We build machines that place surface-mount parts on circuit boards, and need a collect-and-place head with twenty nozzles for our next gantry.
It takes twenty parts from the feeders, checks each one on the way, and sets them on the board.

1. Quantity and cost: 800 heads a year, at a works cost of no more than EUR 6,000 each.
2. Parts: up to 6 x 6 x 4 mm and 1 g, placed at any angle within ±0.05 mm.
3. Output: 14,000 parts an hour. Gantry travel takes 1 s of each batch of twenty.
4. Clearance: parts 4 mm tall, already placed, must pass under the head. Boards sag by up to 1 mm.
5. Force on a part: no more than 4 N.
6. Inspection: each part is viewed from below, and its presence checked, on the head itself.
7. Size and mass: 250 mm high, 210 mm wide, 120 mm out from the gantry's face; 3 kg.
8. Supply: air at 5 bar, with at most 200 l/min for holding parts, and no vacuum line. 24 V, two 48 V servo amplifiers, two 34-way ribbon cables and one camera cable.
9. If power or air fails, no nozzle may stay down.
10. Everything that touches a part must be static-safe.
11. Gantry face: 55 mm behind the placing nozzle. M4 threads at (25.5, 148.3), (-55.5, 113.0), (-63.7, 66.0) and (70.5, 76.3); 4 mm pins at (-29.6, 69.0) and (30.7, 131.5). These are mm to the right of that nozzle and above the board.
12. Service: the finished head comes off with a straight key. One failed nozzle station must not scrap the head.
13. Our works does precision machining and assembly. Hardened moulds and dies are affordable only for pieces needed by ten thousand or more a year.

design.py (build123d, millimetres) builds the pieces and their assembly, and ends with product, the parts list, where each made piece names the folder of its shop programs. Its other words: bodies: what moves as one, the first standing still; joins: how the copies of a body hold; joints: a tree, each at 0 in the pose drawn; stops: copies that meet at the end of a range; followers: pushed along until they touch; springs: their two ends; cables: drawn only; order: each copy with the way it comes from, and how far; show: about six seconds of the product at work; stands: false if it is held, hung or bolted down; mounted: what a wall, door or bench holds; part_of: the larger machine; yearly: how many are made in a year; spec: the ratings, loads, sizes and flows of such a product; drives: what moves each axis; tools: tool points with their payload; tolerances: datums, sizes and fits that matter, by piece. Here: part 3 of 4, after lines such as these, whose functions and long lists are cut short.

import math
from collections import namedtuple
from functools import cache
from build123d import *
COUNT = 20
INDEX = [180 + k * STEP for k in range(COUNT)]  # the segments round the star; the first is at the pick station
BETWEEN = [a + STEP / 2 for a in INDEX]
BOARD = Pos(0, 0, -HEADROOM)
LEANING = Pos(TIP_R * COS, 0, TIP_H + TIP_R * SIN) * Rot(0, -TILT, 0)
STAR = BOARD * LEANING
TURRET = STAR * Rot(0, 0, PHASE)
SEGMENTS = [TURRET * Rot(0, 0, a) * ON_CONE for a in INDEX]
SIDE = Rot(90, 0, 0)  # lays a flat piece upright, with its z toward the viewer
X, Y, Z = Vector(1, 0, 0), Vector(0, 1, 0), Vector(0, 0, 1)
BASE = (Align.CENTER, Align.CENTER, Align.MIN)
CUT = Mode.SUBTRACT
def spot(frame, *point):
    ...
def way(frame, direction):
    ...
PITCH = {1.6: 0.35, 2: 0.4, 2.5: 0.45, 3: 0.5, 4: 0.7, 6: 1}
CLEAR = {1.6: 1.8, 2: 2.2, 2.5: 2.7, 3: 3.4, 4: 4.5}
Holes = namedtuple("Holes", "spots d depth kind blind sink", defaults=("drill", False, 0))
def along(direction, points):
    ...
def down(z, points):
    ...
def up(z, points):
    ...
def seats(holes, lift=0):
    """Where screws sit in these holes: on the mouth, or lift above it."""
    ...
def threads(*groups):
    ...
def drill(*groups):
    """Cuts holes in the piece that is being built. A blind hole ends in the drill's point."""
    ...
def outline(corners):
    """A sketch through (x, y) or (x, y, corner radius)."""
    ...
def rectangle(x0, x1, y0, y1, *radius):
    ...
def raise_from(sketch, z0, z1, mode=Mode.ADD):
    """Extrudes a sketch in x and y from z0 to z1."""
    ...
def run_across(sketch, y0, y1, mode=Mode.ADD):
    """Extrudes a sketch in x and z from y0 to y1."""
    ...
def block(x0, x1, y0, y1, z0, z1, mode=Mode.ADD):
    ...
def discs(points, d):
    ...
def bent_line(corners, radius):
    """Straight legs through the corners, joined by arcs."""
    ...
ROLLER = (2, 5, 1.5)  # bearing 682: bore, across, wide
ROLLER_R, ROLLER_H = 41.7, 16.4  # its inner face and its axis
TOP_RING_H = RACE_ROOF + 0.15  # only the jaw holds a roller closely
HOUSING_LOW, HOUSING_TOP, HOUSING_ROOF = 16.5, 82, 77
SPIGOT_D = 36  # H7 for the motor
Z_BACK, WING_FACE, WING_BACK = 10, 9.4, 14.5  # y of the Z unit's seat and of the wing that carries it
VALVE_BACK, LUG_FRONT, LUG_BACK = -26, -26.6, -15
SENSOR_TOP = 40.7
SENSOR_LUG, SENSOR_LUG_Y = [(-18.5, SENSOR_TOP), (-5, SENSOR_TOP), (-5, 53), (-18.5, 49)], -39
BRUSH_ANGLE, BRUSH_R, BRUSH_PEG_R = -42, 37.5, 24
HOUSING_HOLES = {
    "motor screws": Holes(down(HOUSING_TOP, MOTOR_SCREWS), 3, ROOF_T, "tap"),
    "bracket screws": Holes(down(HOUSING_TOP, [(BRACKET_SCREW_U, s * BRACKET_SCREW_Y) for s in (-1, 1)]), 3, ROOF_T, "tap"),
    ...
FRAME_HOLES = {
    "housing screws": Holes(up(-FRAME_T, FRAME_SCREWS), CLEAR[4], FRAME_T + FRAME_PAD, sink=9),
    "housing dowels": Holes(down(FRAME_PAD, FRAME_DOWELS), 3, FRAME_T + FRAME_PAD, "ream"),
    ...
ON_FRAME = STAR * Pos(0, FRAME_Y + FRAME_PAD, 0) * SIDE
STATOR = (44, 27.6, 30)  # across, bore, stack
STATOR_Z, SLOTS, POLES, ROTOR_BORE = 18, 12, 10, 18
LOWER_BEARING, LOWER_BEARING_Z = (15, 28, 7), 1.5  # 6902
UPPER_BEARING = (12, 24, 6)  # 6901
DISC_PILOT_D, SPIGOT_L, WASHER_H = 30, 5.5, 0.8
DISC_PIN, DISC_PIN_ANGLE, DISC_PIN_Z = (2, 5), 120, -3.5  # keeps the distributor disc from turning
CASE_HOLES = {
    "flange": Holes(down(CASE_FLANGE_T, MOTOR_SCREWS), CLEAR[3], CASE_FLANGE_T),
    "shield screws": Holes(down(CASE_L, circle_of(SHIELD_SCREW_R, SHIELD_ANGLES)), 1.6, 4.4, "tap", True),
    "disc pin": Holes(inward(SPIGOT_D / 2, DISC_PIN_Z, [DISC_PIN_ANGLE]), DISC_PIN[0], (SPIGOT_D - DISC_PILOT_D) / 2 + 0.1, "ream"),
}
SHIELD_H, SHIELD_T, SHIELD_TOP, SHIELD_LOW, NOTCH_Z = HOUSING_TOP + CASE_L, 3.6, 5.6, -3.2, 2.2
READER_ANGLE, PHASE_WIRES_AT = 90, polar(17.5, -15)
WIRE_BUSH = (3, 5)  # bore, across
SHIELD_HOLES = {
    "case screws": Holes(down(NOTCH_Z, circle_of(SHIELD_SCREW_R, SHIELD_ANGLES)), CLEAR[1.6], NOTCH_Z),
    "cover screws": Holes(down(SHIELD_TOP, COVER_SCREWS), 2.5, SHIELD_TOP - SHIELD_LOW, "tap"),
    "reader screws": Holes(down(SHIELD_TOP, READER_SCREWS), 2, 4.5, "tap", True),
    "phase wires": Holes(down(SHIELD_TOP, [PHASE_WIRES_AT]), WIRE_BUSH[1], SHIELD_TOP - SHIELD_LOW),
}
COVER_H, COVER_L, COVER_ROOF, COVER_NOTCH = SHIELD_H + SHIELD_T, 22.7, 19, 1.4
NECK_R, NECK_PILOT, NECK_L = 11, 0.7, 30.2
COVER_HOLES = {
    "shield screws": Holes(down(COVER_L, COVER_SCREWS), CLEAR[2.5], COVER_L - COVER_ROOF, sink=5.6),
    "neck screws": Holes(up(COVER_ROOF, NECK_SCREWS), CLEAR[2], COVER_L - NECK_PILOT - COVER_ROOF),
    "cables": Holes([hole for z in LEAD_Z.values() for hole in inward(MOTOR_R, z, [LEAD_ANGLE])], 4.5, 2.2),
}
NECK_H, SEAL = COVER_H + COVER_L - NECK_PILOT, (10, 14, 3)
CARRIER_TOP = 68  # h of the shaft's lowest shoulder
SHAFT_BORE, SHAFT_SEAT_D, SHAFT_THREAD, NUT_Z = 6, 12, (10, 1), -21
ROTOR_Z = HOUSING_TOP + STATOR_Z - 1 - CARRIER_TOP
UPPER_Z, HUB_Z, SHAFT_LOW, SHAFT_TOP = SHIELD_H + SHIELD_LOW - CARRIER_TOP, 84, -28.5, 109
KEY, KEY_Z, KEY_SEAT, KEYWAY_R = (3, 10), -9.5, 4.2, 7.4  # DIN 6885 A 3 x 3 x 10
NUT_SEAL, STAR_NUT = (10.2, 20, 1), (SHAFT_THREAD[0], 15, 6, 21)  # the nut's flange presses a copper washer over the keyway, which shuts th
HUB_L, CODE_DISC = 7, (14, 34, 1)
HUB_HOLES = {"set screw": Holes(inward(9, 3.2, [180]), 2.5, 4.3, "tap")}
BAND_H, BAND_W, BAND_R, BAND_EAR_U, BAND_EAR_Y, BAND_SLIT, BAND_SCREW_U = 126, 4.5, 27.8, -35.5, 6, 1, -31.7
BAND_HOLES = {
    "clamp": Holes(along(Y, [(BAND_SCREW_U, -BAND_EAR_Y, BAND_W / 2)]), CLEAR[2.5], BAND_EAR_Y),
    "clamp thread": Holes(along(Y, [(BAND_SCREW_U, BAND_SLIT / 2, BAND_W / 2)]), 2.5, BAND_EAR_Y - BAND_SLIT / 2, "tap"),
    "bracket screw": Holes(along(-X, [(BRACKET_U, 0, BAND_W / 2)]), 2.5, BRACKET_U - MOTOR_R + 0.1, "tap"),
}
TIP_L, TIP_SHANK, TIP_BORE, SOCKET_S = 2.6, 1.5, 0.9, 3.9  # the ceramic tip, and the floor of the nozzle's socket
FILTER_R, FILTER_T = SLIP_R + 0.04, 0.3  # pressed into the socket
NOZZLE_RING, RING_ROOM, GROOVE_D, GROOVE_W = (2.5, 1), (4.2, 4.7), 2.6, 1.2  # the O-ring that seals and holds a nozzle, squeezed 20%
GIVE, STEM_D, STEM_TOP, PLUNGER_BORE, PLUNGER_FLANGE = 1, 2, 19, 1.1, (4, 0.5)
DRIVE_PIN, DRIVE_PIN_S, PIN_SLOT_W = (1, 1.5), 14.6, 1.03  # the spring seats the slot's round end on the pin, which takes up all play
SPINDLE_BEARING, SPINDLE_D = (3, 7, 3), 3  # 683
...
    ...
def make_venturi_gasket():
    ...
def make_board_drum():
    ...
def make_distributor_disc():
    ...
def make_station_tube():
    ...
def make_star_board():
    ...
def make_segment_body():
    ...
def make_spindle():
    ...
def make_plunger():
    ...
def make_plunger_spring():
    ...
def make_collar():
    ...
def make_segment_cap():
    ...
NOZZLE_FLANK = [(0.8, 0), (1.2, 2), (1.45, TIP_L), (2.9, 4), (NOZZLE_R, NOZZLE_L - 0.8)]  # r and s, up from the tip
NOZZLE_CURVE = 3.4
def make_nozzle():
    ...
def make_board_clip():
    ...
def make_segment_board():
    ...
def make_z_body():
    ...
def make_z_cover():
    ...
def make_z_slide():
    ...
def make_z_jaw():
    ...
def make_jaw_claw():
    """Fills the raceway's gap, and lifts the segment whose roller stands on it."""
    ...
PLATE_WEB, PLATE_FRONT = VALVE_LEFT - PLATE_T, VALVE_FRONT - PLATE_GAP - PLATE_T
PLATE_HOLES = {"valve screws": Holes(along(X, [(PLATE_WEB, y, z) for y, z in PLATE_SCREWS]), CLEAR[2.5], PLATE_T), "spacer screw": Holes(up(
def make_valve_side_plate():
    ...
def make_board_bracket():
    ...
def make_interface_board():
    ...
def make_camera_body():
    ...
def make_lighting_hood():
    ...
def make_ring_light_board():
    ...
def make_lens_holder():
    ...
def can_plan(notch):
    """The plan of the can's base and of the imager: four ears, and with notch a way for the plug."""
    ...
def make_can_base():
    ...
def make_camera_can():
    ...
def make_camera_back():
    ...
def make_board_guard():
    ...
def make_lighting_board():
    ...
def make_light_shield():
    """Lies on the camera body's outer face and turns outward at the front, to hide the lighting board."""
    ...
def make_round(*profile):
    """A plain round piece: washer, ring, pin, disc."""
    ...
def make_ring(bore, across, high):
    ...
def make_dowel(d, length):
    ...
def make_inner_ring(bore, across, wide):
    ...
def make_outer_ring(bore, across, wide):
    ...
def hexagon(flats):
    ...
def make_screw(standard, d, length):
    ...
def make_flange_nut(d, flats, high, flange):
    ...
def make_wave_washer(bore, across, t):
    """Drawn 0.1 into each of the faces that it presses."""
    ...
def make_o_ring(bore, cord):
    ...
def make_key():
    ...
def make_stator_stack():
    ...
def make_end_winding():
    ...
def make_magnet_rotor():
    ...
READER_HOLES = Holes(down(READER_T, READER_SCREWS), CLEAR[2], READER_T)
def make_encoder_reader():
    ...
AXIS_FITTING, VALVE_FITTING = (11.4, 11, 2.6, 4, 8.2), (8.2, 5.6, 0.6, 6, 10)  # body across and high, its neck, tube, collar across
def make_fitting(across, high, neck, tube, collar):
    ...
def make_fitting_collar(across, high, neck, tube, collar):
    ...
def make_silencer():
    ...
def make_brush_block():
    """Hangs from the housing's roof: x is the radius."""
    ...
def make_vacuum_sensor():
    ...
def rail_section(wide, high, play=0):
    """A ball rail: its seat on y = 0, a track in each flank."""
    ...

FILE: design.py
RAIL_HOLES = Holes(along(-X, [(SPINE_N, 0, s) for s in RAIL_SCREWS]), 1.6, RAIL[1], "tap")
CARRIAGE_HOLES = Holes(along(X, [(SEAT_N, 0, s) for s in CARRIAGE_SCREWS]), 1.6, 1.5, "tap")
ON_SPINE = Pos(SPINE_N, 0, 0) * Rot(0, 0, 90)


def make_segment_rail():
    with BuildPart() as rail:
        raise_from(ON_SPINE * rail_section(*RAIL[:2]), RAIL_S, RAIL_S + RAIL[2])
        drill(RAIL_HOLES)
    return rail.part


def make_segment_carriage():
    with BuildPart() as carriage:
        block(SEAT_N, SEAT_N + CARRIAGE[1], -CARRIAGE[0] / 2, CARRIAGE[0] / 2, CARRIAGE_S, CARRIAGE_S + CARRIAGE[2])
        raise_from(ON_SPINE * rail_section(*RAIL[:2], 0.04), CARRIAGE_S, CARRIAGE_S + CARRIAGE[2], CUT)
        drill(CARRIAGE_HOLES)
    return carriage.part


def make_nozzle_tip():
    with BuildPart() as tip:
        with BuildSketch(Plane.XZ):
            with BuildLine():
                Polyline(NOZZLE_FLANK[2], (TIP_SHANK / 2, TIP_L), (TIP_SHANK / 2, SOCKET_S - 0.1), (TIP_BORE / 2, SOCKET_S - 0.1), (TIP_BORE / 2, 0), *NOZZLE_FLANK[:2])
                RadiusArc(*NOZZLE_FLANK[1:3], NOZZLE_CURVE)
            make_face()
        revolve(axis=Axis.Z)
    return tip.part


def make_nozzle_rotor():
    """Magnets on a hub, whose end is the upper bearing's shoulder."""
    bore, hub = SPINDLE_D / 2 + 0.02, UPPER_S - 0.5
    return make_round((bore, ROTOR_S), (2.25, ROTOR_S), (2.25, hub), (SHOULDER_D / 2, hub), (SHOULDER_D / 2, UPPER_S), (bore, UPPER_S))


def make_nozzle_code_disc():
    """Its hub stands on the upper bearing's inner ring, and so sets the gap to the reader."""
    bore = SPINDLE_D / 2 + 0.02
    return make_round((bore, 0), (SHOULDER_D / 2, 0), (SHOULDER_D / 2, 0.4), (2.4, 0.4), (2.4, 1), (bore, 1))


def make_hose_nipple():
    across, collar = NIPPLE_COLLAR
    end = collar + BARB_L
    return make_round((BARB_BORE / 2, -NIPPLE_SHANK), (NIPPLE_D / 2, -NIPPLE_SHANK, 0.2), (NIPPLE_D / 2, 0), (across / 2, 0), (across / 2, collar), (BARB_STEM / 2, collar),
                      (BARB_STEM / 2, end - 1.5), (BARB_D / 2, end - 1.5), (BARB_STEM / 2 - 0.05, end), (BARB_BORE / 2, end))


def make_flex_lead():
    """The stiffened leg, from its narrow end in the socket to the loop."""
    (r, top), knee, end = FLEX_PATH
    neck = [(FLEX_END_W / 2, top), (FLEX_END_W / 2, FLEX_MOUTH - 0.2), (FLEX_W / 2, FLEX_MOUTH - 1), (FLEX_W / 2, 0)]
    with BuildPart() as flex:
        with BuildSketch(Plane.YX.offset(-top) * Pos(0, r)):
            Rectangle(FLEX_W, STIFF_T)
        sweep(path=bent_line([(u, 0, h) for u, h in FLEX_PATH], 8))
        extrude(Plane.YZ * outline(neck + [(-y, h) for y, h in neck[::-1]]), 2 * r, mode=Mode.INTERSECT)
    return flex.part


def make_flex_socket():
    wide, long, high = FLEX_SOCKET
    with BuildPart() as socket:
        block(DRUM_FLATS - high, DRUM_FLATS, -wide / 2, wide / 2, FLEX_MOUTH, FLEX_MOUTH + long)
        block(FLEX_R - FLEX_SLOT / 2, FLEX_R + FLEX_SLOT / 2, -FLEX_END_W / 2, FLEX_END_W / 2, FLEX_MOUTH, FLEX_MOUTH + FLEX_GRIP, CUT)
    return socket.part


def link_pins(side):
    """In y and h."""
    with BuildSketch() as sketch:
        with Locations((0, LINK_H)):
            with GridLocations(LINK_PITCH, 0, LINK_PINS, 1):
                Rectangle(side, side)
    return Plane.YZ.offset(LINK_MOUTH) * sketch.sketch


def make_link_header():
    half = LINK_PINS * LINK_PITCH / 2
    with BuildPart() as header:
        block(LINK_MOUTH, DRUM_FLATS, -half, half, LINK_H - 1, LINK_H + 1)
        extrude(link_pins(0.4), -3)
    return header.part


def make_link_socket():
    wide, deep, high = LINK_SOCKET
    with BuildPart() as socket:
        block(LINK_MOUTH - deep, LINK_MOUTH, -wide / 2, wide / 2, SLIP_RING_H, SLIP_RING_H + high)
        extrude(link_pins(0.4), -3.1, mode=CUT)
    return socket.part


Z_CARRIAGE_HOLES = Holes(down(SLIDE_Z, Z_CARRIAGE_SCREWS), 2, 2.5, "tap")
TRACK_HOLES = Holes(up(Z_PLATE_T, TRACK_SCREWS), 3, 5, "tap")
COIL_HOLES = Holes(down(SLIDE_Z, COIL_SCREWS), 2, 3.5, "tap")
READ_HEAD_HOLES = Holes(down(Z_WALL, READ_HEAD_SCREWS), 2, 3.3, "tap")
RETURN_VALVE_HOLES = Holes(down(0, RETURN_VALVE_SCREWS), CLEAR[2], RETURN_VALVE_T)
ON_Z_RAIL = Pos(Z_RAIL_X, 0, Z_PLATE_T) * SIDE


def make_z_rail():
    holes = Z_BODY_HOLES["rail screws"]
    with BuildPart() as rail:
        extrude(Pos(0, Z_RAIL_Z, 0) * ON_Z_RAIL * rail_section(*Z_RAIL[:2]), Z_RAIL[2] / 2, both=True)
        with Locations(*seats(holes, Z_RAIL[1])):
            CounterBoreHole(1.2, 2.1, Z_RAIL_SINK)
    return rail.part


def make_z_carriage():
    wide, high, long = Z_CARRIAGE
    with BuildPart() as carriage:
        block(Z_RAIL_X - wide / 2, Z_RAIL_X + wide / 2, Z_CARRIAGE_Z - long / 2, Z_CARRIAGE_Z + long / 2, SLIDE_Z - high, SLIDE_Z)
        extrude(Pos(0, Z_CARRIAGE_Z, 0) * ON_Z_RAIL * rail_section(*Z_RAIL[:2], 0.05), long, both=True, mode=CUT)
        drill(Z_CARRIAGE_HOLES)
    return carriage.part


def make_magnet_track():
    with BuildPart() as track:
        block(*TRACK, Z_PLATE_T, Z_WALL - 1)
        block(COIL[0] - 0.6, TRACK[1], *TRACK[2:], SLIDE_Z - 2.5, SLIDE_Z + 2.5, CUT)
        drill(TRACK_HOLES)
    return track.part


def make_z_coil():
    neck = SLIDE[0][0] - 0.1
    with BuildPart() as coil:
        block(COIL[0], neck, *COIL[2:], SLIDE_Z - 2, SLIDE_Z + 2)
        block(neck, COIL[1], *COIL[2:], SLIDE_Z - 4.5, SLIDE_Z)
        drill(COIL_HOLES)
    return coil.part


def make_block(*sizes, holes=()):
    with BuildPart() as piece:
        block(*sizes)
        drill(*holes)
    return piece.part


ROD_NUT = (3, 5.5, 4, 8)  # thread, flats, high, flange
ROD_LOW, PISTON_LOW, PISTON_TOP = ARM_LOW - ROD_NUT[2] - Z_TOP, RETURN_STROKE + 1, RETURN_L - 3.5


def make_return_cylinder():
    nose = Z_HEAD - Z_TOP
    return make_round((1.53, nose), (3, nose, 0.5), (3, 0), (4.8, 0), (4.8, RETURN_L - 3, 0.5), (3.5, RETURN_L - 3), (3.5, RETURN_L + 2, 0.5), (2, RETURN_L + 2), (2, RETURN_L - 1), (0, RETURN_L - 1),
                      (0, PISTON_TOP), (3.03, PISTON_TOP), (3.03, 1), (1.53, 1))


def make_return_rod():
    return make_round((0, ROD_LOW), (1.5, ROD_LOW, 0.3), (1.5, PISTON_LOW), (3, PISTON_LOW), (3, PISTON_TOP), (0, PISTON_TOP))


PLUG_SINK = 3


def make_valve():
    """The pressure control valve, with a pocket for its plug on top and its pressure sensor's board below."""
    with BuildPart() as valve:
        run_across(outline(VALVE), VALVE_FRONT, VALVE_BACK)
        block(VALVE_LEFT, -38.5, VALVE_FRONT + 1.5, VALVE_BACK, 26.8, VALVE_LOW)
        extrude(Plane.XZ.offset(-VALVE_BACK) * discs([EXHAUST_PORT], EXHAUST_BORE + 0.3), -6)
        block(VALVE_PLUG[0] + 0.02, VALVE_PLUG[1] - 0.02, *VALVE_PLUG[2:4], VALVE_TOP - PLUG_SINK, VALVE_TOP, CUT)
        drill(*VALVE_HOLES.values())
    return valve.part


def make_part_sensor():
    left, right = SENSOR_X
    nose, front, back, low, high = SENSOR_NOSE
    with BuildPart() as sensor:
        run_across(outline(rectangle(left, right, SENSOR_LOW, SENSOR_TOP, 1)), SENSOR_FRONT, SENSOR_LUG_Y)
        run_across(outline(rectangle(left + 1.2, right - 1.2, SENSOR_LOW + 0.6, SENSOR_TOP - 1.2, 0.6)), SENSOR_FRONT, SENSOR_FRONT + 0.2, CUT)  # the label's recess
        block(right - 1, nose, front, back, low, high)
        for z in (low, high - 4.6):  # notches for the lid's screws
            block(nose - 2, nose, front, back, z, z + 4.6, CUT)
        raise_from(outline([(left, SENSOR_LUG_Y - 1), (-5, SENSOR_LUG_Y - 1), (-5, -36), (-11, -31), (left, -31)]), SENSOR_TOP - SENSOR_TAB_T, SENSOR_TOP)
        raise_from(Pos(*SENSOR_GLAND[:2]) * hexagon(5.4), SENSOR_TOP, SENSOR_GLAND[2])
        arm = [(SENSOR_LUG_Y - 1, SENSOR_LOW + 0.5), (-FORK_Y - 3, BEAM_LOW), (-FORK_Y, BEAM_LOW), (-FORK_Y, BEAM_TOP), (-FORK_Y - 4, BEAM_TOP + 0.6), (SENSOR_LUG_Y - 1, SENSOR_LOW + 4.5)]
        extrude(Plane.YZ.offset(-6.5) * outline(arm), right + 6.5, dir=X)
        fork = [(1.5, FORK_Y), (1.5, FORK_Y + 3, 1), (-11, FORK_Y + 3, 2)]
        raise_from(outline(fork + [(x, -y, *r) for x, y, *r in fork[::-1]] + [(-7.5, -FORK_Y), (-7.5, FORK_Y)]), BEAM_LOW, BEAM_TOP)
        block(-12, -7, -FORK_Y, FORK_Y, FORK_TOP, BEAM_TOP, CUT)
        drill(*SENSOR_HOLES.values())
    return sensor.part


CABLE_X, CABLE_D, CLIP_T = -51.3, 4.2, 0.8


def make_p_clip():
    """Round the sensor's cable, which lies on the side plate; its two legs lie on the valve."""
    centre = (CABLE_X, PLATE_FRONT - CLIP_T - CABLE_D / 2)
    with BuildPart() as clip:
        with BuildSketch(Plane.XY.offset(P_CLIP_AT[1] - 4)):
            with Locations(centre):
                Circle(CABLE_D / 2 + CLIP_T)
            add(outline([(CABLE_X, PLATE_FRONT), (PLATE_EDGE + 0.2, PLATE_FRONT), (PLATE_EDGE + 0.2, VALVE_FRONT), (P_CLIP_AT[0] + 4, VALVE_FRONT), (P_CLIP_AT[0] + 4, PLATE_FRONT - 0.5),
                         (CABLE_X + 3.6, PLATE_FRONT - 0.5), (CABLE_X + 2.4, centre[1])]))
            with Locations(centre):
                Circle(CABLE_D / 2, mode=CUT)
        extrude(amount=8)
        run_across(outline([(-60, P_CLIP_AT[1] - 4), (P_CLIP_AT[0] + 4, P_CLIP_AT[1] - 4, 3.9), (P_CLIP_AT[0] + 4, P_CLIP_AT[1] + 4, 3.9), (-60, P_CLIP_AT[1] + 4)]), -60, -30, Mode.INTERSECT)
        run_across(discs([P_CLIP_AT], CLEAR[3]), -60, -30, CUT)
    return clip.part


EXHAUST_D, EXHAUST_BORE, EXHAUST_BEND = 8, 5, 13
EXHAUST_PATH = [(EXHAUST_PORT[0], VALVE_BACK + 0.5, EXHAUST_PORT[1]), (EXHAUST_PORT[0], -10, EXHAUST_PORT[1]), (-60, -6, 128),
                *[spot(LEANING, *p) for p in ((-29, 21, 148), (2, 36, 171.5), (28, 21, 173.5), (28.4, -1, 178.5), (28, -26, 166), (12, -32, 162.5), (6, -43, 162))]]


def make_exhaust_hose():
    with BuildPart() as hose:
        with BuildSketch(Plane(EXHAUST_PATH[0], z_dir=Y)):
            Circle(EXHAUST_D / 2)
            Circle(EXHAUST_BORE / 2, mode=CUT)
        sweep(path=bent_line(EXHAUST_PATH, EXHAUST_BEND))
    return hose.part


def pin_rows(pins):
    return [((k - (pins - 1) / 2) * PIN_PITCH, y * PIN_PITCH / 2) for k in range(pins) for y in (-1, 1)]


@cache
def make_header_base(pins, wide, high):
    return make_block(-pins * PIN_PITCH / 2 - 1, pins * PIN_PITCH / 2 + 1, -wide / 2, wide / 2, 0, high)


@cache
def make_header_pins(pins, low, high):
    with BuildPart() as comb:
        block(-pins * PIN_PITCH / 2, pins * PIN_PITCH / 2, -PIN_PITCH * 0.8, PIN_PITCH * 0.8, low, low + 0.3)
        with Locations(*[(*p, low) for p in pin_rows(pins)]):
            Box(PIN_W, PIN_W, high - low, align=BASE)
    return comb.part


def make_test_header():
    with BuildPart() as header:
        add(make_header_base(TEST_PINS, 5, TEST_H))
        with Locations(*pin_rows(TEST_PINS)):
            Box(PIN_W - 0.02, PIN_W - 0.02, TEST_H, align=BASE, mode=CUT)
    return header.part


def make_test_pins():
    with BuildPart() as comb:
        add(make_header_pins(TEST_PINS, TEST_H, TEST_PIN_TOP))
        with Locations(*[(*p, TEST_H / 2) for p in pin_rows(TEST_PINS)]):
            Box(PIN_W, PIN_W, TEST_H / 2, align=BASE)
    return comb.part


def make_header_latch():
    """A wall along the header's upper side, and a hook that holds the ribbon's plug."""
    half = RIBBON_PINS * PIN_PITCH / 2 + 1
    hook = [(3.6, 4), (4.9, 4), (5.4, 12), (5.2, 18), (4.2, 18), (1.6, 16.6), (4, 15.6), (4.1, 11.5), (3.6, 10.5)]
    with BuildPart() as latch:
        block(-half, half, 3.6, 4.6, 0, 11)
        extrude(Plane.YZ * outline(hook), 5, both=True)
    return latch.part


def make_header(name):
    """A base, and along it a wall with two coding slots; the tongue between them hooks over the plug."""
    socket, face, back = SOCKETS[name], LATCH_Y - 0.1 - LATCH_BARB, LATCH_Y + LATCH_T
    half, tongue = socket.pins * PIN_PITCH / 2 + 1, (socket.key - RIB_T) / 2 - 0.1
    hook = [(LATCH_Y, HEADER_H), (back, HEADER_H), (back, PLUG_TOP + 1.6), (LATCH_Y + 0.2, PLUG_TOP + 1.6), (face, PLUG_TOP + 0.3), (face, PLUG_TOP + 0.05), (LATCH_Y, PLUG_TOP + 0.05)]
    with BuildPart() as header:
        block(-half, half, -3.5, back, 0, HEADER_H)
        block(-half, half, LATCH_Y, back, HEADER_H, PIN_TOP + 2)
        with Locations(*[(side * socket.key / 2, back, PLUG_LOW - 1) for side in (-1, 1)]):
            Box(RIB_T + 0.2, 2, PLUG_TOP, align=BASE, mode=CUT)
        extrude(Plane.YZ * outline(hook), tongue, both=True)
    return header.part


def make_plug(name):
    """A crimp or ribbon plug, with two coding ribs."""
    socket = SOCKETS[name]
    half = socket.pins * PIN_PITCH / 2 + 0.3
    with BuildPart() as plug:
        block(-half, half, -PLUG_BACK, LATCH_Y - 0.1, PLUG_LOW, PLUG_TOP)
        with Locations(*[(side * socket.key / 2, LATCH_Y + 0.3, PLUG_LOW) for side in (-1, 1)]):
            Box(RIB_T, LATCH_T, PLUG_TOP - PLUG_LOW - 1, align=BASE)
        with Locations(*[(*p, PLUG_LOW) for p in pin_rows(socket.pins)]):
            Box(0.68, 0.68, PIN_TOP - PLUG_LOW, align=BASE, mode=CUT)  # the contacts grip the pins
    return plug.part


@cache
def make_cable_tie(span, bundle):
    """Closed through two holes of the bracket's lip, span apart, round a bundle that lies in front of it."""
    t, wide = 0.9, 2.5
    with BuildPart() as tie:
        with BuildSketch(Plane.XY.offset(-wide / 2)):
            add(outline(rectangle(-bundle - t, BRACKET_T + t, -span / 2 + 1.4 - t, span / 2 - 1.4 + t, 1)))
            add(outline(rectangle(-bundle, BRACKET_T, -span / 2 + 1.4, span / 2 - 1.4, 0.1)), mode=CUT)
        extrude(amount=wide)
        extrude(Plane.YZ.offset(-bundle - t / 2) * outline(rectangle(-span / 2 - 1.5, -span / 2 + 3.5, -2.3, 2.3, 1.4)), -3)  # the head
    return tie.part


def make_achromat():
    r, high = LENS[0] / 2, LENS[1]
    edge = LENS_CROWN - math.sqrt(LENS_CROWN ** 2 - r ** 2)
    with BuildPart() as lens:
        with BuildSketch(Plane.XZ):
            with BuildLine():
                Polyline((0, 0), (0, high), (r, high), (r, edge))
                RadiusArc((r, edge), (0, 0), LENS_CROWN)
            make_face()
        revolve(axis=Axis.Z)
    return lens.part


def make_imager():
    """Camera board with its chip facing down, a second board above it and the gantry's plug below."""
    left, right = CAN_U
    with BuildPart() as imager:
        raise_from(can_plan(False) - discs(CAN_SCREWS, CLEAR[2]), 0, IMAGER_T)
        block(LENS_U - 3, LENS_U + 3, -3, 3, -CHIP_T, 0)
        block(left + 4, left + 8, -9, 9, IMAGER_T, 14)
        block(left + 2, right - 2, -CAN_W + 2, CAN_W - 2, 14, 17)
        block(*CAMERA_PLUG[:2], -CAMERA_PLUG[2], CAMERA_PLUG[2], CAMERA_PLUG[3] - CAMERA_TOP - CAN_BASE_T, 0)
    return imager.part


COAX_T = 2.5
COAX_HOLES = Holes(up(-COAX_T, [(n, -z) for n, z in COAX_SCREWS]), CLEAR[2], COAX_T, sink=4.5)


def make_post():
    with BuildPart() as post:
        raise_from(hexagon(4), 0, POST_L)
        raise_from(discs([(0, 0)], 2), -4, 0)
        raise_from(discs([(0, 0)], 2), POST_L - 4, POST_L, CUT)
    return post.part


# ================================================================ places
def at_height(frame, z):
    return frame * Pos(0, 0, z)


OVER = Rot(180, 0, 0)
ON_CASE, ON_SHIELD, ON_COVER, ON_NECK, ON_BAND = (at_height(STAR, h) for h in (HOUSING_TOP, SHIELD_H, COVER_H, NECK_H, BAND_H))
ON_SHAFT, ON_DRUM, ON_VENTURI = (at_height(TURRET, h) for h in (CARRIER_TOP, DRUM_SEAT, VENTURI_H))
ON_HUB, ON_READER, ON_DISC = at_height(ON_SHAFT, HUB_Z), at_height(ON_SHIELD, SHIELD_TOP), at_height(STAR, CARRIER_TOP)
ON_BRUSH = at_height(STAR, HOUSING_ROOF) * Rot(0, 0, BRUSH_ANGLE)
STATIONS = [TURRET * Rot(0, 0, a) for a in INDEX]
ON_BOARDS = [station * Plane((DRUM_FLATS, 0, SEGMENT_BOARD_H), x_dir=Y, z_dir=X).location for station in STATIONS]
ON_CLIPS = [TURRET * Rot(0, 0, a) * Plane((CLIP_R, 0, CLIP_H), x_dir=Y, z_dir=X).location for a in BETWEEN]
ROLLERS = [at_height(segment * ROLLER_AXIS, ROLLER_R) for segment in SEGMENTS]

BEARING_S = (LIP_TOP, UPPER_S)
READER_S = CAP_ROOM - 1.2
ON_DRIVE_PINS = [segment * Pos(SHOULDER_D / 2, 0, DRIVE_PIN_S) * Rot(0, -90, 0) for segment in SEGMENTS]
ON_DISC_PIN = ON_CASE * Rot(0, 0, DISC_PIN_ANGLE) * Pos(SPIGOT_D / 2 - 0.1, 0, DISC_PIN_Z) * Rot(0, -90, 0)
ON_SLIDE, ON_Z_COVER = at_height(Z_UNIT, SLIDE_Z), at_height(Z_UNIT, Z_WALL)
ON_RETURN = BOARD * Pos(RETURN_X, Z_BACK - RETURN_DEPTH, Z_TOP)
ON_HOOD, ON_COAX = (CAMERA * ON_NOZZLE * Pos(0, s) * Rot(-90, 0, 0) for s in (HOOD_LOW, COAX_S))
ON_HOLDER, ON_CAN_BASE = STAR * Pos(LENS_U, 0, HOLDER_H), at_height(STAR, CAMERA_TOP)
WASHER_T, NYLON_T = 0.5, 0.3
BACK_Z = -CAMERA_W - THIN_T
LIGHT_BOARD_Z = BACK_Z - POST_L - LIGHT_BOARD_T
GUARD_Z = LIGHT_BOARD_Z - NYLON_T - THIN_T
ON_VALVE_PORT = BOARD * Pos(*VALVE_PORT, VALVE_TOP)
ON_RIBBON_HEADERS = [ON_INTERFACE * Pos(x, y) for x, y in RIBBON_HEADERS]
ON_SOCKETS = {name: ON_INTERFACE * Pos(socket.x, socket.y) * Rot(0, 0, socket.angle) for name, socket in SOCKETS.items()}
ON_TEST_HEADER = ON_INTERFACE * Pos(*TEST_HEADER)
WIDE, EIGHT_WAY, SIX_WAY, NARROW = ([name for name, socket in SOCKETS.items() if socket.pins == pins] for pins in (5, 4, 3, 2))
ON_TIES = [BRACKET * Pos(-BRACKET_W, (TIE_HOLES[a] + TIE_HOLES[b]) / 2, TIE_Z) for a, b, bundle in TIES]
TIE_SIZES = [(TIE_HOLES[a] - TIE_HOLES[b], bundle) for a, b, bundle in TIES]


def in_holes(frame, holes, lift=0):
    return [frame * seat for seat in seats(holes, lift)]


def on_segments(holes, lift=0):
    return [place for segment in SEGMENTS for place in in_holes(segment, holes, lift)]


CAP_SCREW, PAN_SCREW, SUNK_SCREW, SET_SCREW = "ISO4762", "ISO7045", "ISO10642", "ISO4026"
VALVE_WASHERS = in_holes(BOARD, VALVE_HOLES["housing screws"])
CLIP_WASHERS = in_holes(BOARD, VALVE_HOLES["clip screw"], VALVE_FRONT - PLATE_FRONT + 0.5)
LENS_WASHERS = in_holes(ON_HOLDER, HOLDER_HOLES["clamp screws"], CAMERA_WALL)
SILENCER_WASHERS = in_holes(ON_VENTURI, VENTURI_HOLES["silencer screw"], SILENCER_BOSS)
WASHERS = VALVE_WASHERS + CLIP_WASHERS + LENS_WASHERS + SILENCER_WASHERS
Screws = namedtuple("Screws", "standard d length places")
SCREWS = {  # All are set with a medium thread lock.
    "Frame screw": Screws(SUNK_SCREW, 4, 10, in_holes(ON_FRAME, FRAME_HOLES["housing screws"])),
    "Gantry screw": Screws(CAP_SCREW, 4, 12, in_holes(ON_FRAME, FRAME_HOLES["gantry screws"])),
    "Raceway screw": Screws(CAP_SCREW, 2, 8, in_holes(STAR, RACEWAY_HOLES["screws"])),
    "Motor screw": Screws(CAP_SCREW, 3, 8, in_holes(ON_CASE, CASE_HOLES["flange"])),
    "Shield screw": Screws(PAN_SCREW, 1.6, 6, in_holes(ON_SHIELD, SHIELD_HOLES["case screws"])),
    "Reader screw": Screws(CAP_SCREW, 2, 6, in_holes(ON_READER, READER_HOLES)),
    "Hub screw": Screws(SET_SCREW, 2.5, 4, in_holes(ON_HUB, HUB_HOLES["set screw"])),
    "Cover screw": Screws(SUNK_SCREW, 2.5, 25, in_holes(ON_COVER, COVER_HOLES["shield screws"])),
    "Neck screw": Screws(CAP_SCREW, 2, 8, in_holes(ON_COVER, COVER_HOLES["neck screws"])),
    "Band screw": Screws(CAP_SCREW, 2.5, 12, in_holes(ON_BAND, BAND_HOLES["clamp"])),
    "Brush screw": Screws(CAP_SCREW, 2.5, 10, in_holes(STAR, HOUSING_HOLES["brush screw"])),
    "Drum screw": Screws(CAP_SCREW, 2, 6, in_holes(ON_DRUM, DRUM_HOLES["carrier screws"])),
    "Star board screw": Screws(CAP_SCREW, 2, 4, in_holes(ON_DRUM, DRUM_HOLES["board screws"], STAR_BOARD[2])),
    "Clip screw": Screws(PAN_SCREW, 1.6, 4, [at_height(clip, CLIP[2]) for clip in ON_CLIPS]),
    "Carriage screw": Screws(CAP_SCREW, 1.6, 4, [place * OVER for place in in_holes(TURRET, CARRIER_HOLES["carriage screws"], CONE_N - SEAT_N - 0.02)]),
    "Rail screw": Screws(CAP_SCREW, 1.6, 3, on_segments(BODY_HOLES["rail screws"])),
    "Venturi screw": Screws(CAP_SCREW, 2, 12, in_holes(ON_VENTURI, VENTURI_HOLES["screws"])),
    "Silencer screw": Screws(CAP_SCREW, 3, 8, [at_height(washer, WASHER_T) for washer in SILENCER_WASHERS]),
    "Z unit screw": Screws(CAP_SCREW, 3, 8, in_holes(STAR, HOUSING_HOLES["Z unit screws"])),
    "Z rail screw": Screws(CAP_SCREW, 2, 6, in_holes(Z_UNIT, Z_BODY_HOLES["rail screws"], Z_RAIL[1] - Z_RAIL_SINK)),
    "Track screw": Screws(CAP_SCREW, 3, 8, in_holes(Z_UNIT, Z_BODY_HOLES["track screws"])),
    "Return valve screw": Screws(CAP_SCREW, 2, 12, in_holes(Z_UNIT, Z_BODY_HOLES["valve screws"], RETURN_VALVE_T)),
    "Z carriage screw": Screws(CAP_SCREW, 2, 5, in_holes(ON_SLIDE, SLIDE_HOLES["carriage"])),
    "Coil screw": Screws(CAP_SCREW, 2, 6, in_holes(ON_SLIDE, SLIDE_HOLES["coil"])),
    "Jaw screw": Screws(CAP_SCREW, 2, 6, in_holes(ON_SLIDE, SLIDE_HOLES["jaw"])),
    "Claw screw": Screws(SUNK_SCREW, 2, 10, in_holes(STAR, CLAW_HOLES["jaw screws"])),
    "Z cover screw": Screws(CAP_SCREW, 2.5, 8, in_holes(ON_Z_COVER, Z_COVER_HOLES["body screws"])),
    "Read head screw": Screws(CAP_SCREW, 2, 6, in_holes(ON_Z_COVER, Z_COVER_HOLES["read head screws"])),
    "Valve screw": Screws(CAP_SCREW, 3, 20, [at_height(washer, WASHER_T) for washer in VALVE_WASHERS]),
    "P-clip screw": Screws(CAP_SCREW, 3, 8, [at_height(washer, WASHER_T) for washer in CLIP_WASHERS]),
    "Side plate screw": Screws(PAN_SCREW, 2.5, 5, in_holes(BOARD, PLATE_HOLES["valve screws"])),
    "Spacer screw": Screws(PAN_SCREW, 2.5, 16, in_holes(BOARD, PLATE_HOLES["spacer screw"])),
    "Sensor screw": Screws(CAP_SCREW, 2.5, 8, in_holes(BOARD, SENSOR_HOLES["housing screws"])),
    "Sensor lid screw": Screws(CAP_SCREW, 2, 3, in_holes(BOARD, SENSOR_HOLES["lid screws"])),
    "Camera screw": Screws(CAP_SCREW, 3, 12, in_holes(CAMERA, CAMERA_HOLES["foot"])),
    "Hood screw": Screws(CAP_SCREW, 2, 6, in_holes(CAMERA, CAMERA_HOLES["hood screws"])),
    "Lens screw": Screws(CAP_SCREW, 2.5, 6, [at_height(washer, WASHER_T) for washer in LENS_WASHERS]),
    "Mirror screw": Screws(PAN_SCREW, 2, 3, in_holes(CAMERA, CAMERA_HOLES["mirror screw"], 1.3)),
    "Coaxial light screw": Screws(SUNK_SCREW, 2, 5, in_holes(ON_COAX, COAX_HOLES)),
    "Can base screw": Screws(SUNK_SCREW, 2, 5, in_holes(ON_CAN_BASE, CAN_BASE_HOLES["body screws"])),
    "Can screw": Screws(CAP_SCREW, 2, 4, in_holes(ON_CAN_BASE, CAN_BASE_HOLES["can screws"], IMAGER_T + CAN_T)),
    "Camera back screw": Screws(PAN_SCREW, 2, 4, [CAMERA * Pos(*p, BACK_Z) * OVER for p in BACK_SCREWS if p not in POSTS]),
    "Guard screw": Screws(PAN_SCREW, 2, 5, [CAMERA * Pos(*p, GUARD_Z) * OVER for p in POSTS]),
    "Light shield screw": Screws(PAN_SCREW, 2, 4, in_holes(CAMERA, CAMERA_HOLES["shield screws"], THIN_T)),
    "Bracket screw": Screws(CAP_SCREW, 3, 6, in_holes(BRACKET, BRACKET_HOLES["foot"])),
    "Bracket stay screw": Screws(CAP_SCREW, 2.5, 6, in_holes(BRACKET, BRACKET_HOLES["band"])),
    "Interface screw": Screws(PAN_SCREW, 2.5, 5, [ON_INTERFACE * Pos(*p) for p in STANDOFFS]),
}


def screws(name):
    standard, d, length, places = SCREWS[name]
    return [place * make_screw(standard, d, length) for place in places]


if __name__ == "__main__":
    segment_body, spindle, collar, cap, nozzle = make_segment_body(), make_spindle(), make_collar(), make_segment_cap(), make_nozzle()
    plunger, spring, tip = make_plunger(), make_plunger_spring(), make_nozzle_tip()
    flex_socket, link_header, link_socket = make_flex_socket(), make_link_header(), make_link_socket()
    segment_board, board_clip, flex_lead = make_segment_board(), make_board_clip(), make_flex_lead()
    rail, carriage, end_winding, post, latch = make_segment_rail(), make_segment_carriage(), make_end_winding(), make_post(), make_header_latch()
    assembly = Compound(children=[
        STAR * make_housing(),  # Housing-1
        ON_FRAME * make_rear_frame(),  # Rear frame-1
        *[place * make_dowel(3, 8) for place in in_holes(STAR, HOUSING_HOLES["frame dowels"], -5)],  # Frame dowel
        STAR * make_raceway(),  # Raceway-1
        at_height(STAR, TOP_RING_H) * make_top_ring(),  # Top ring-1
        ON_CASE * make_motor_case(),  # Motor case-1
        at_height(ON_CASE, STATOR_Z) * make_stator_stack(),  # Star stator-1
        at_height(ON_CASE, STATOR_Z) * OVER * end_winding,  # End winding-1
        at_height(ON_CASE, STATOR_Z + STATOR[2]) * end_winding,  # End winding-2
        at_height(ON_SHAFT, ROTOR_Z) * make_magnet_rotor(),  # Star rotor-1
        ON_SHAFT * make_motor_shaft(),  # Motor shaft-1
        at_height(ON_CASE, LOWER_BEARING_Z) * make_outer_ring(*LOWER_BEARING),  # Lower bearing outer-1
        at_height(ON_CASE, LOWER_BEARING_Z) * make_inner_ring(*LOWER_BEARING),  # Lower bearing inner-1
        at_height(ON_SHIELD, SHIELD_LOW) * make_outer_ring(*UPPER_BEARING),  # Upper bearing outer-1
        at_height(ON_SHIELD, SHIELD_LOW) * make_inner_ring(*UPPER_BEARING),  # Upper bearing inner-1
        at_height(ON_SHIELD, SHIELD_T - WASHER_H) * make_wave_washer(19.4, 23.6, 0.4),  # Bearing spring-1
        ON_SHIELD * make_end_shield(),  # End shield-1
        ON_SHIELD * Pos(*PHASE_WIRES_AT, SHIELD_LOW) * make_ring(WIRE_BUSH[0], WIRE_BUSH[1] + 0.2, SHIELD_TOP - SHIELD_LOW),  # Wire grommet-1
        ON_HUB * make_encoder_hub(),  # Encoder hub-1
        at_height(ON_HUB, HUB_L) * make_ring(*CODE_DISC),  # Star code disc-1
        ON_READER * make_encoder_reader(),  # Star encoder reader-1
        ON_COVER * make_rear_cover(),  # Rear cover-1
        ON_NECK * make_neck(),  # Neck-1
        ON_NECK * make_ring(SEAL[0] - 0.1, SEAL[1] + 0.2, SEAL[2]),  # Shaft seal-1
        at_height(ON_NECK, NECK_L) * make_fitting(*AXIS_FITTING),  # Axis fitting-1
        at_height(ON_NECK, NECK_L) * make_fitting_collar(*AXIS_FITTING),  # Axis fitting collar-1
        ON_BAND * make_motor_band(),  # Motor band-1
        ON_BRUSH * make_brush_block(),  # Brush block-1
        ON_DISC * make_distributor_disc(),  # Distributor disc-1
        ON_DISC_PIN * make_dowel(*DISC_PIN),  # Disc pin-1
        at_height(ON_DISC, DISC_TOP) * make_wave_washer(23, 27.6, 0.25),  # Disc spring-1
        at_height(ON_DISC, PORT_Z) * make_station_tube(),  # Station tube-1
        at_height(ON_DISC, PORT_Z) * make_vacuum_sensor(),  # Vacuum sensor-1
        TURRET * make_star_carrier(),  # Star carrier-1
        *[place * Pos(STEM_R, 0, HOSE_PORT_H) * Rot(0, 90, 0) * make_hose_nipple() for place in STATIONS],  # Hose nipple
        ON_SHAFT * Pos(KEY_SEAT, 0, KEY_Z) * make_key(),  # Key-1
        at_height(ON_SHAFT, NUT_Z) * OVER * make_ring(*NUT_SEAL),  # Sealing washer-1
        at_height(ON_SHAFT, NUT_Z - NUT_SEAL[2]) * OVER * make_flange_nut(*STAR_NUT),  # Star nut-1
        ON_VENTURI * make_venturi_gasket(),  # Venturi gasket-1
        ON_VENTURI * make_venturi_block(),  # Venturi block-1
        at_height(TURRET, CARRIER_LOW - 0.4 * O_RING[1]) * make_o_ring(*O_RING),  # Silencer O-ring-1
        TURRET * make_silencer(),  # Silencer-1
        ON_DRUM * make_board_drum(),  # Board drum-1
        at_height(TURRET, STAR_BOARD_H) * make_star_board(),  # Star board-1
        at_height(TURRET, SLIP_RING_H) * make_ring(2 * SLIP_RING[0], 2 * SLIP_RING[1], SLIP_RING[2]),  # Slip ring-1
        *[place * segment_board for place in ON_BOARDS],  # Segment board
        *[place * link_socket for place in STATIONS],  # Link socket
        *[place * link_header for place in STATIONS],  # Link header
        *[place * flex_socket for place in STATIONS],  # Flex socket
        *[place * board_clip for place in ON_CLIPS],  # Board clip
        *[place * flex_lead for place in STATIONS],  # Flex lead
        *[place * carriage for place in SEGMENTS],  # Segment carriage
        *[place * rail for place in SEGMENTS],  # Segment rail
        *[place * segment_body for place in SEGMENTS],  # Segment body
        *[at_height(place, ROLLER[2] + 0.1 - PIN_L) * make_dowel(ROLLER[0], PIN_L) for place in ROLLERS],  # Roller pin
        *[place * make_inner_ring(*ROLLER) for place in ROLLERS],  # Roller inner
        *[place * make_outer_ring(*ROLLER) for place in ROLLERS],  # Roller outer
        *[at_height(place, s) * make_outer_ring(*SPINDLE_BEARING) for place in SEGMENTS for s in BEARING_S],  # Spindle bearing outer
        *[at_height(place, s) * make_inner_ring(*SPINDLE_BEARING) for place in SEGMENTS for s in BEARING_S],  # Spindle bearing inner
        *[at_height(place, DRIVE_S) * make_ring(4.9, 6.96, STATOR_L) for place in SEGMENTS],  # Nozzle stator
        *[place * make_nozzle_rotor() for place in SEGMENTS],  # Nozzle rotor
        *[place * spindle for place in SEGMENTS],  # Spindle
        *[at_height(place, CAP_S) * make_nozzle_code_disc() for place in SEGMENTS],  # Nozzle code disc
        *[at_height(place, READER_S) * make_ring(3.4, 5.2, CAP_ROOM - READER_S) for place in SEGMENTS],  # Nozzle encoder reader
        *[place * cap for place in SEGMENTS],  # Segment cap
        *[place * plunger for place in SEGMENTS],  # Plunger
        *[at_height(place, STEM_TOP) * spring for place in SEGMENTS],  # Plunger spring
        *[place * make_dowel(*DRIVE_PIN) for place in ON_DRIVE_PINS],  # Drive pin
        *[place * collar for place in SEGMENTS],  # Collar
        *[at_height(place, RING_ROOM[1] + GROOVE_W / 2) * make_o_ring(*NOZZLE_RING) for place in SEGMENTS],  # Nozzle O-ring
        *[at_height(place, SOCKET_S) * make_round(*rectangle(0, FILTER_R, 0, FILTER_T)) for place in SEGMENTS],  # Nozzle filter
        *[place * nozzle for place in SEGMENTS],  # Nozzle
        *[place * tip for place in SEGMENTS],  # Nozzle tip
        Z_UNIT * make_z_body(),  # Z body-1
        *[place * make_dowel(3, 8) for place in in_holes(STAR, HOUSING_HOLES["Z unit dowels"], -8)],  # Z unit dowel
        ON_Z_COVER * make_z_cover(),  # Z cover-1
        *[place * make_dowel(2, 6) for place in in_holes(Z_UNIT, Z_BODY_HOLES["cover dowel"], -3)],  # Z cover dowel
        Z_UNIT * make_z_rail(),  # Z rail-1
        Z_UNIT * make_z_carriage(),  # Z carriage-1
        Z_UNIT * make_magnet_track(),  # Z magnet track-1
        Z_UNIT * make_z_coil(),  # Z coil-1
        ON_SLIDE * make_z_slide(),  # Z slide-1
        at_height(Z_UNIT, JAW_Z) * make_z_jaw(),  # Z jaw-1
        *[place * make_dowel(2, 6) for place in in_holes(ON_SLIDE, SLIDE_HOLES["jaw dowels"], -6)],  # Jaw dowel
        STAR * make_jaw_claw(),  # Jaw claw-1
        ON_SLIDE * make_block(*SCALE, SLIDE_T, SLIDE_T + 1.5),  # Z scale-1
        Z_UNIT * make_block(*READ_HEAD, Z_WALL - 3.5, Z_WALL, holes=[READ_HEAD_HOLES]),  # Z read head-1
        *[BOARD * Pos(x, Z_BACK - SLIDE_Z - SLIDE_T / 2, z) * Rot(90 - 90 * facing, 0, 0) * make_round(*rectangle(0, BUFFER_D / 2, 0, BUFFER_H)) for x, z, facing in BUFFERS],  # Z buffer
        ON_RETURN * make_return_cylinder(),  # Return cylinder-1
        ON_RETURN * make_return_rod(),  # Return rod-1
        at_height(ON_RETURN, ARM_LOW - Z_TOP) * OVER * make_flange_nut(*ROD_NUT),  # Return nut-1
        Z_UNIT * make_block(*RETURN_VALVE, -RETURN_VALVE_T, 0, holes=[RETURN_VALVE_HOLES]),  # Return valve-1
        BOARD * make_valve(),  # Pressure valve-1
        BOARD * make_block(*VALVE_CAP[:4], VALVE_TOP, VALVE_CAP[4]),  # Valve cap-1
        BOARD * make_block(*VALVE_PLUG[:4], VALVE_TOP - PLUG_SINK, VALVE_PLUG[4]),  # Valve plug-1
        ON_VALVE_PORT * make_fitting(*VALVE_FITTING),  # Valve fitting-1
        ON_VALVE_PORT * make_fitting_collar(*VALVE_FITTING),  # Valve fitting collar-1
        BOARD * make_valve_side_plate(),  # Valve side plate-1
        BOARD * Pos(*PLATE_POST, PLATE_LOW + PLATE_T) * make_ring(2.7, 5, VALVE_LOW - PLATE_LOW - PLATE_T),  # Plate spacer-1
        BOARD * make_p_clip(),  # P-clip-1
        BOARD * make_exhaust_hose(),  # Exhaust hose-1
        BOARD * make_part_sensor(),  # Part sensor-1
        *[place * make_ring(3.2, 7, WASHER_T) for place in WASHERS],  # Washer
        CAMERA * make_camera_body(),  # Camera body-1
        ON_HOOD * make_lighting_hood(),  # Lighting hood-1
        ON_HOOD * make_ring_light_board(),  # Ring light board-1
        CAMERA * FIRST_MIRROR * make_block(-5, 4.4, -MIRROR_T, 0, -7, 7),  # Beam splitter-1
        CAMERA * SECOND_MIRROR * make_block(-6, 7, -MIRROR_T, 0, -7, 7),  # Mirror-1
        ON_COAX * make_block(-8, 12, -9, 9, -COAX_T, 0, holes=[COAX_HOLES]),  # Coaxial light-1
        ON_HOLDER * make_lens_holder(),  # Lens holder-1
        at_height(ON_HOLDER, LENS_Z) * make_achromat(),  # Lens-1
        ON_CAN_BASE * make_can_base(),  # Can base-1
        at_height(ON_CAN_BASE, CAN_BASE_T) * make_imager(),  # Imager-1
        at_height(STAR, CAN_LOW) * make_camera_can(),  # Camera can-1
        at_height(CAMERA, BACK_Z) * make_camera_back(),  # Camera back-1
        *[CAMERA * Pos(*p, BACK_Z) * OVER * post for p in POSTS],  # Post
        at_height(CAMERA, LIGHT_BOARD_Z) * make_lighting_board(),  # Lighting board-1
        *[CAMERA * Pos(*p, LIGHT_BOARD_Z - NYLON_T) * make_ring(2.2, 5, NYLON_T) for p in POSTS],  # Nylon washer
        at_height(CAMERA, GUARD_Z) * make_board_guard(),  # Board guard-1
        CAMERA * make_light_shield(),  # Light shield-1
        BRACKET * make_board_bracket(),  # Board bracket-1
        *[BRACKET * Pos(*p) * make_ring(2.5, STANDOFF_D, STANDOFF_L) for p in STANDOFFS],  # Standoff
        at_height(BRACKET, STANDOFF_L) * make_interface_board(),  # Interface board-1

        *[place * make_header_base(RIBBON_PINS, 7.2, HEADER_H) for place in ON_RIBBON_HEADERS],  # Ribbon header
        *[place * make_header_pins(RIBBON_PINS, HEADER_H, RIBBON_PIN_TOP) for place in ON_RIBBON_HEADERS],  # Ribbon header pins
        *[place * latch for place in ON_RIBBON_HEADERS],  # Ribbon header latch
        ON_SOCKETS["Motor"] * make_header("Motor"),  # Motor socket-1
        ON_SOCKETS["Motor"] * make_plug("Motor"),  # Motor plug-1
        ON_SOCKETS["Encoder"] * make_header("Encoder"),  # Encoder socket-1
        ON_SOCKETS["Encoder"] * make_plug("Encoder"),  # Encoder plug-1
        ON_SOCKETS["Sensor"] * make_header("Sensor"),  # Sensor socket-1
        ON_SOCKETS["Sensor"] * make_plug("Sensor"),  # Sensor plug-1
        ON_SOCKETS["Ribbon"] * make_header("Ribbon"),  # Ribbon socket-1
        ON_SOCKETS["Ribbon"] * make_plug("Ribbon"),  # Ribbon plug-1
        ON_SOCKETS["Z coil"] * make_header("Z coil"),  # Z coil socket-1
        ON_SOCKETS["Z coil"] * make_plug("Z coil"),  # Z coil plug-1
        ON_SOCKETS["Z encoder"] * make_header("Z encoder"),  # Z encoder socket-1
        ON_SOCKETS["Z encoder"] * make_plug("Z encoder"),  # Z encoder plug-1
        ON_SOCKETS["Star"] * make_header("Star"),  # Star socket-1
        ON_SOCKETS["Star"] * make_plug("Star"),  # Star plug-1
        ON_SOCKETS["Vacuum"] * make_header("Vacuum"),  # Vacuum socket-1
        ON_SOCKETS["Vacuum"] * make_plug("Vacuum"),  # Vacuum plug-1
        ON_SOCKETS["Return"] * make_header("Return"),  # Return socket-1
        ON_SOCKETS["Return"] * make_plug("Return"),  # Return plug-1
        *[ON_SOCKETS[name] * make_header_pins(SOCKETS[name].pins, HEADER_H, PIN_TOP) for name in WIDE],  # Wide socket pins
        *[ON_SOCKETS[name] * make_header_pins(SOCKETS[name].pins, HEADER_H, PIN_TOP) for name in EIGHT_WAY],  # Eight-way socket pins
        *[ON_SOCKETS[name] * make_header_pins(SOCKETS[name].pins, HEADER_H, PIN_TOP) for name in SIX_WAY],  # Six-way socket pins
        *[ON_SOCKETS[name] * make_header_pins(SOCKETS[name].pins, HEADER_H, PIN_TOP) for name in NARROW],  # Narrow socket pins
        ON_TEST_HEADER * make_test_header(),  # Test header-1
        ON_TEST_HEADER * make_test_pins(),  # Test header pins-1
        ON_TIES[0] * make_cable_tie(*TIE_SIZES[0]),  # Motor cable tie-1
        ON_TIES[1] * make_cable_tie(*TIE_SIZES[1]),  # Sensor cable tie-1
        ON_TIES[2] * make_cable_tie(*TIE_SIZES[2]),  # Ribbon tie-1
        *screws("Frame screw"),  # Frame screw
        *screws("Gantry screw"),  # Gantry screw
        *screws("Raceway screw"),  # Raceway screw
        *screws("Motor screw"),  # Motor screw
        *screws("Shield screw"),  # Shield screw
        *screws("Reader screw"),  # Reader screw
        *screws("Hub screw"),  # Hub screw
        *screws("Cover screw"),  # Cover screw
        *screws("Neck screw"),  # Neck screw
        *screws("Band screw"),  # Band screw
        *screws("Brush screw"),  # Brush screw
        *screws("Drum screw"),  # Drum screw
        *screws("Star board screw"),  # Star board screw
        *screws("Clip screw"),  # Clip screw
        *screws("Carriage screw"),  # Carriage screw
        *screws("Rail screw"),  # Rail screw
        *screws("Venturi screw"),  # Venturi screw
        *screws("Silencer screw"),  # Silencer screw
        *screws("Z unit screw"),  # Z unit screw
        *screws("Z rail screw"),  # Z rail screw
        *screws("Track screw"),  # Track screw
        *screws("Return valve screw"),  # Return valve screw
        *screws("Z carriage screw"),  # Z carriage screw
        *screws("Coil screw"),  # Coil screw
        *screws("Jaw screw"),  # Jaw screw
        *screws("Claw screw"),  # Claw screw
        *screws("Z cover screw"),  # Z cover screw
        *screws("Read head screw"),  # Read head screw
        *screws("Valve screw"),  # Valve screw
        *screws("P-clip screw"),  # P-clip screw
        *screws("Side plate screw"),  # Side plate screw
        *screws("Spacer screw"),  # Spacer screw
        *screws("Sensor screw"),  # Sensor screw
        *screws("Sensor lid screw"),  # Sensor lid screw
        *screws("Camera screw"),  # Camera screw
        *screws("Hood screw"),  # Hood screw
        *screws("Lens screw"),  # Lens screw
        *screws("Mirror screw"),  # Mirror screw
        *screws("Coaxial light screw"),  # Coaxial light screw
        *screws("Can base screw"),  # Can base screw
        *screws("Can screw"),  # Can screw
        *screws("Camera back screw"),  # Camera back screw
        *screws("Guard screw"),  # Guard screw
        *screws("Light shield screw"),  # Light shield screw
        *screws("Bracket screw"),  # Bracket screw
        *screws("Bracket stay screw"),  # Bracket stay screw
        *screws("Interface screw"),  # Interface screw
    ])


# ================================================================ product
NUMBERS = range(1, COUNT + 1)


def copies(name, count=None):
    return [f"{name}-{k + 1}" for k in range(count or len(SCREWS[name].places))]


def single(*names):
    return [f"{name}-1" for name in names]


def of_segment(k, *names):
    return [f"{name}-{k}" for name in names]


def pair(k, *names):
    """The lower and the upper copy of what a segment has twice."""
    return [f"{name}-{n}" for name in names for n in (2 * k - 1, 2 * k)]


def made(name, material, finish, **words):
    return {name: {"folder": name.lower().replace(" ", "_"), "material": material, "finish": finish, **words}}


def bought(name, material, finish, grams, **words):
    return {"bought": name, "material": material, "finish": finish, "grams": grams, **words}


def tapped(holes):
    return threads(*[h for h in holes.values() if h.kind == "tap"])


def male(d, low, high):
    return [{"male": True, "d": d, "pitch": PITCH[d], "from": [0, 0, high], "to": [0, 0, low]}]


def put(names, frame=None, side=Z, travel=40):
    return {"put": names, "from": way(frame, side), "travel": travel} if frame else {"put": names}


def group(name, *steps):
    return {"group": name, "steps": list(steps)}


def drive_in(name, only=None):
    """Steps that drive these screws, those that point the same way together."""
    batches = {}
    for copy, place in zip(copies(name), SCREWS[name].places):
        if only is None or copy in only:
            batches.setdefault(tuple(round(v, 5) for v in way(place, Z)), []).append(copy)
    return [{"put": batch, "from": list(side), "travel": SCREWS[name].length + 3} for side, batch in batches.items()]


def hinge(name, on, moves, frame):
    return {"name": name, "type": "hinge", "on": on, "moves": moves, "at": spot(frame, 0, 0, 0), "axis": way(frame, Z)}


def slide(name, on, moves, frame, low, high, **words):
    return {**hinge(name, on, moves, frame), "type": "slide", "range": [low, high], **words}


ALLOY, CAST, SHEET, TOOL_STEEL = "aluminium 6061-T6", "aluminium A356", "aluminium 5052-H32", "tool steel O1"
BLACK, BLASTED = "#1d1c1e anodised aluminium", "#96938f paint"
STAR_MOTOR = "frameless torque motor 44 x 30, bore 18, 48 V, 0.6 N m"
NOZZLE_MOTOR = "frameless two-phase motor 7 x 8.5, bore 3, 3 V, 30 ohm, 0.3 mN m"
Z_MOTOR = "ironless linear motor 48 V, 8 N"
SEGMENT_GUIDE, Z_GUIDE = "profile rail and carriage miniature 3, 26 long, carriage narrowed to 6.4 to order", "profile rail and carriage miniature 7, standard, 40 long, 0.98 kN"
CYLINDER = "single-acting air cylinder 6 x 14, spring return, M6 nose"
STAR_ENCODER, NOZZLE_ENCODER, Z_ENCODER = "optical encoder kit 34 mm, 3600 lines and index, 5 V", "optical encoder kit 4.8 mm with index, 5 V", "optical linear encoder 0.5 um with index, 5 V"
SLIP_UNIT = "pancake slip ring 24 V 3 A with contactless data coupler"
ROLLER_BEARING = "ball bearing 682, 2 x 5 x 1.5, P5, radial play 13 to 20 um"  # the press on its pin takes up some of that play
VALVE_UNIT = "vacuum and pressure control valve 24 V 5 W, -850 to 400 mbar, with venturi"
RIBBON_HEADER, PIN_HEADER = "latching ribbon header 2 x 17, 2.54 mm pitch", "low pin header 2 x 5, 2.54 mm pitch"
HEADERS = {pins: f"raised header 2 x {pins}, 2.54 mm pitch, with latch and coding slots" for pins in (5, 4, 3, 2)}
SOCKET_PINS = {name: copy for size, names in (("Wide", WIDE), ("Eight-way", EIGHT_WAY), ("Six-way", SIX_WAY), ("Narrow", NARROW))
               for name, copy in zip(names, copies(f"{size} socket pins", len(names)))}
PIECES = {
    **made("Housing", CAST, BLASTED, threads=tapped(HOUSING_HOLES)),
    **made("Rear frame", CAST, BLASTED),
    **made("Raceway", TOOL_STEEL, "ground steel"),
    **made("Top ring", "spring steel", "bright steel"),
    **made("Motor case", ALLOY, BLACK),
    **made("End shield", ALLOY, BLACK),
    **made("Rear cover", ALLOY, BLACK),
    **made("Neck", ALLOY, BLACK),
    **made("Motor shaft", "stainless steel 420", "ground steel", threads=[{"male": True, "d": SHAFT_THREAD[0], "pitch": SHAFT_THREAD[1], "from": [0, 0, SHAFT_LOW], "to": [0, 0, NUT_Z + 0.5]}]),
    **made("Encoder hub", ALLOY, "aluminium"),
    **made("Motor band", ALLOY, "aluminium"),
    **made("Star carrier", "aluminium 7075-T6", "anodised aluminium"),
    **made("Board drum", ALLOY, "anodised aluminium"),
    **made("Venturi block", ALLOY, "aluminium"),
    **made("Venturi gasket", "rubber NBR", "black rubber", flexible=True),
    **made("Distributor disc", "phenolic laminate", "#5a3a22 plastic"),  # a graphite-filled bearing grade
    **made("Station tube", "stainless steel 304", "stainless steel"),
    **made("Star board", "FR4", "green plastic"),
    **made("Segment board", "FR4", "#2c4a32 plastic"),
    **made("Board clip", "phosphor bronze", "bronze"),
    **made("Segment body", "aluminium A380", "aluminium"),
    **made("Spindle", "stainless steel 303", "ground steel"),
    **made("Plunger", "stainless steel 420", "ground steel"),
    **made("Plunger spring", "stainless steel 304", "stainless steel"),
    **made("Segment cap", ALLOY, "aluminium"),
    # Collar and nozzle are of dissipative grades, under 1e9 ohm: with the tip they lead a part's charge to the plunger.
    **made("Collar", "PBT-GF30", "#d9d5c2 plastic"),
    **made("Nozzle", "PBT-GF30", "#333236 plastic"),
    **made("Z body", ALLOY, "aluminium"),
    **made("Z cover", "steel DC01", "nickel"),
    **made("Z slide", "aluminium 7075-T6", "aluminium"),
    **made("Z jaw", TOOL_STEEL, "ground steel"),
    **made("Jaw claw", TOOL_STEEL, "ground steel"),
    **made("Valve side plate", SHEET, "aluminium"),
    **made("Board bracket", SHEET, "aluminium"),
    **made("Interface board", "FR4", "green plastic"),
    **made("Camera body", ALLOY, BLACK),
    **made("Lighting hood", ALLOY, BLACK),
    **made("Lens holder", ALLOY, BLACK),
    **made("Can base", SHEET, "aluminium"),
    **made("Camera can", "steel DC01", "nickel"),
    **made("Camera back", SHEET, BLACK),
    **made("Board guard", SHEET, "aluminium"),
    **made("Light shield", SHEET, "#241614 paint"),
    **made("Ring light board", "FR4", "black plastic"),
    **made("Lighting board", "FR4", "#5a6420 plastic"),
    "Star stator": bought(STAR_MOTOR, "electrical steel", "dark steel", 195),
    "End winding": bought(STAR_MOTOR, "copper", "copper", 12),
    "Star rotor": bought(STAR_MOTOR, "steel", "nickel", 68),
    "Lower bearing outer": {"bought": "BEARING 6902"},
    "Lower bearing inner": {"bought": "BEARING 6902"},
    "Upper bearing outer": {"bought": "BEARING 6901"},
    "Upper bearing inner": {"bought": "BEARING 6901"},
    "Bearing spring": bought("wave spring washer 23.6 x 19.4 x 0.4, free 1.7, 80 N", "spring steel", "bright steel", 0.45, flexible=True),
    "Disc spring": bought("wave spring washer 27.6 x 23 x 0.25, free 1.6, 10 N", "spring steel", "bright steel", 0.4, flexible=True),
    "Star code disc": bought(STAR_ENCODER, "glass", "clear", 2),
    "Star encoder reader": bought(STAR_ENCODER, "PBT-GF30", "black plastic", 3),
    "Shaft seal": bought("PTFE rotary lip seal 10 x 14 x 3, 10 bar", "PTFE", "black plastic", 0.5, flexible=True),
    "Wire grommet": bought("silicone sleeve grommet 5 x 3 x 9", "silicone", "grey rubber", 0.15, flexible=True),
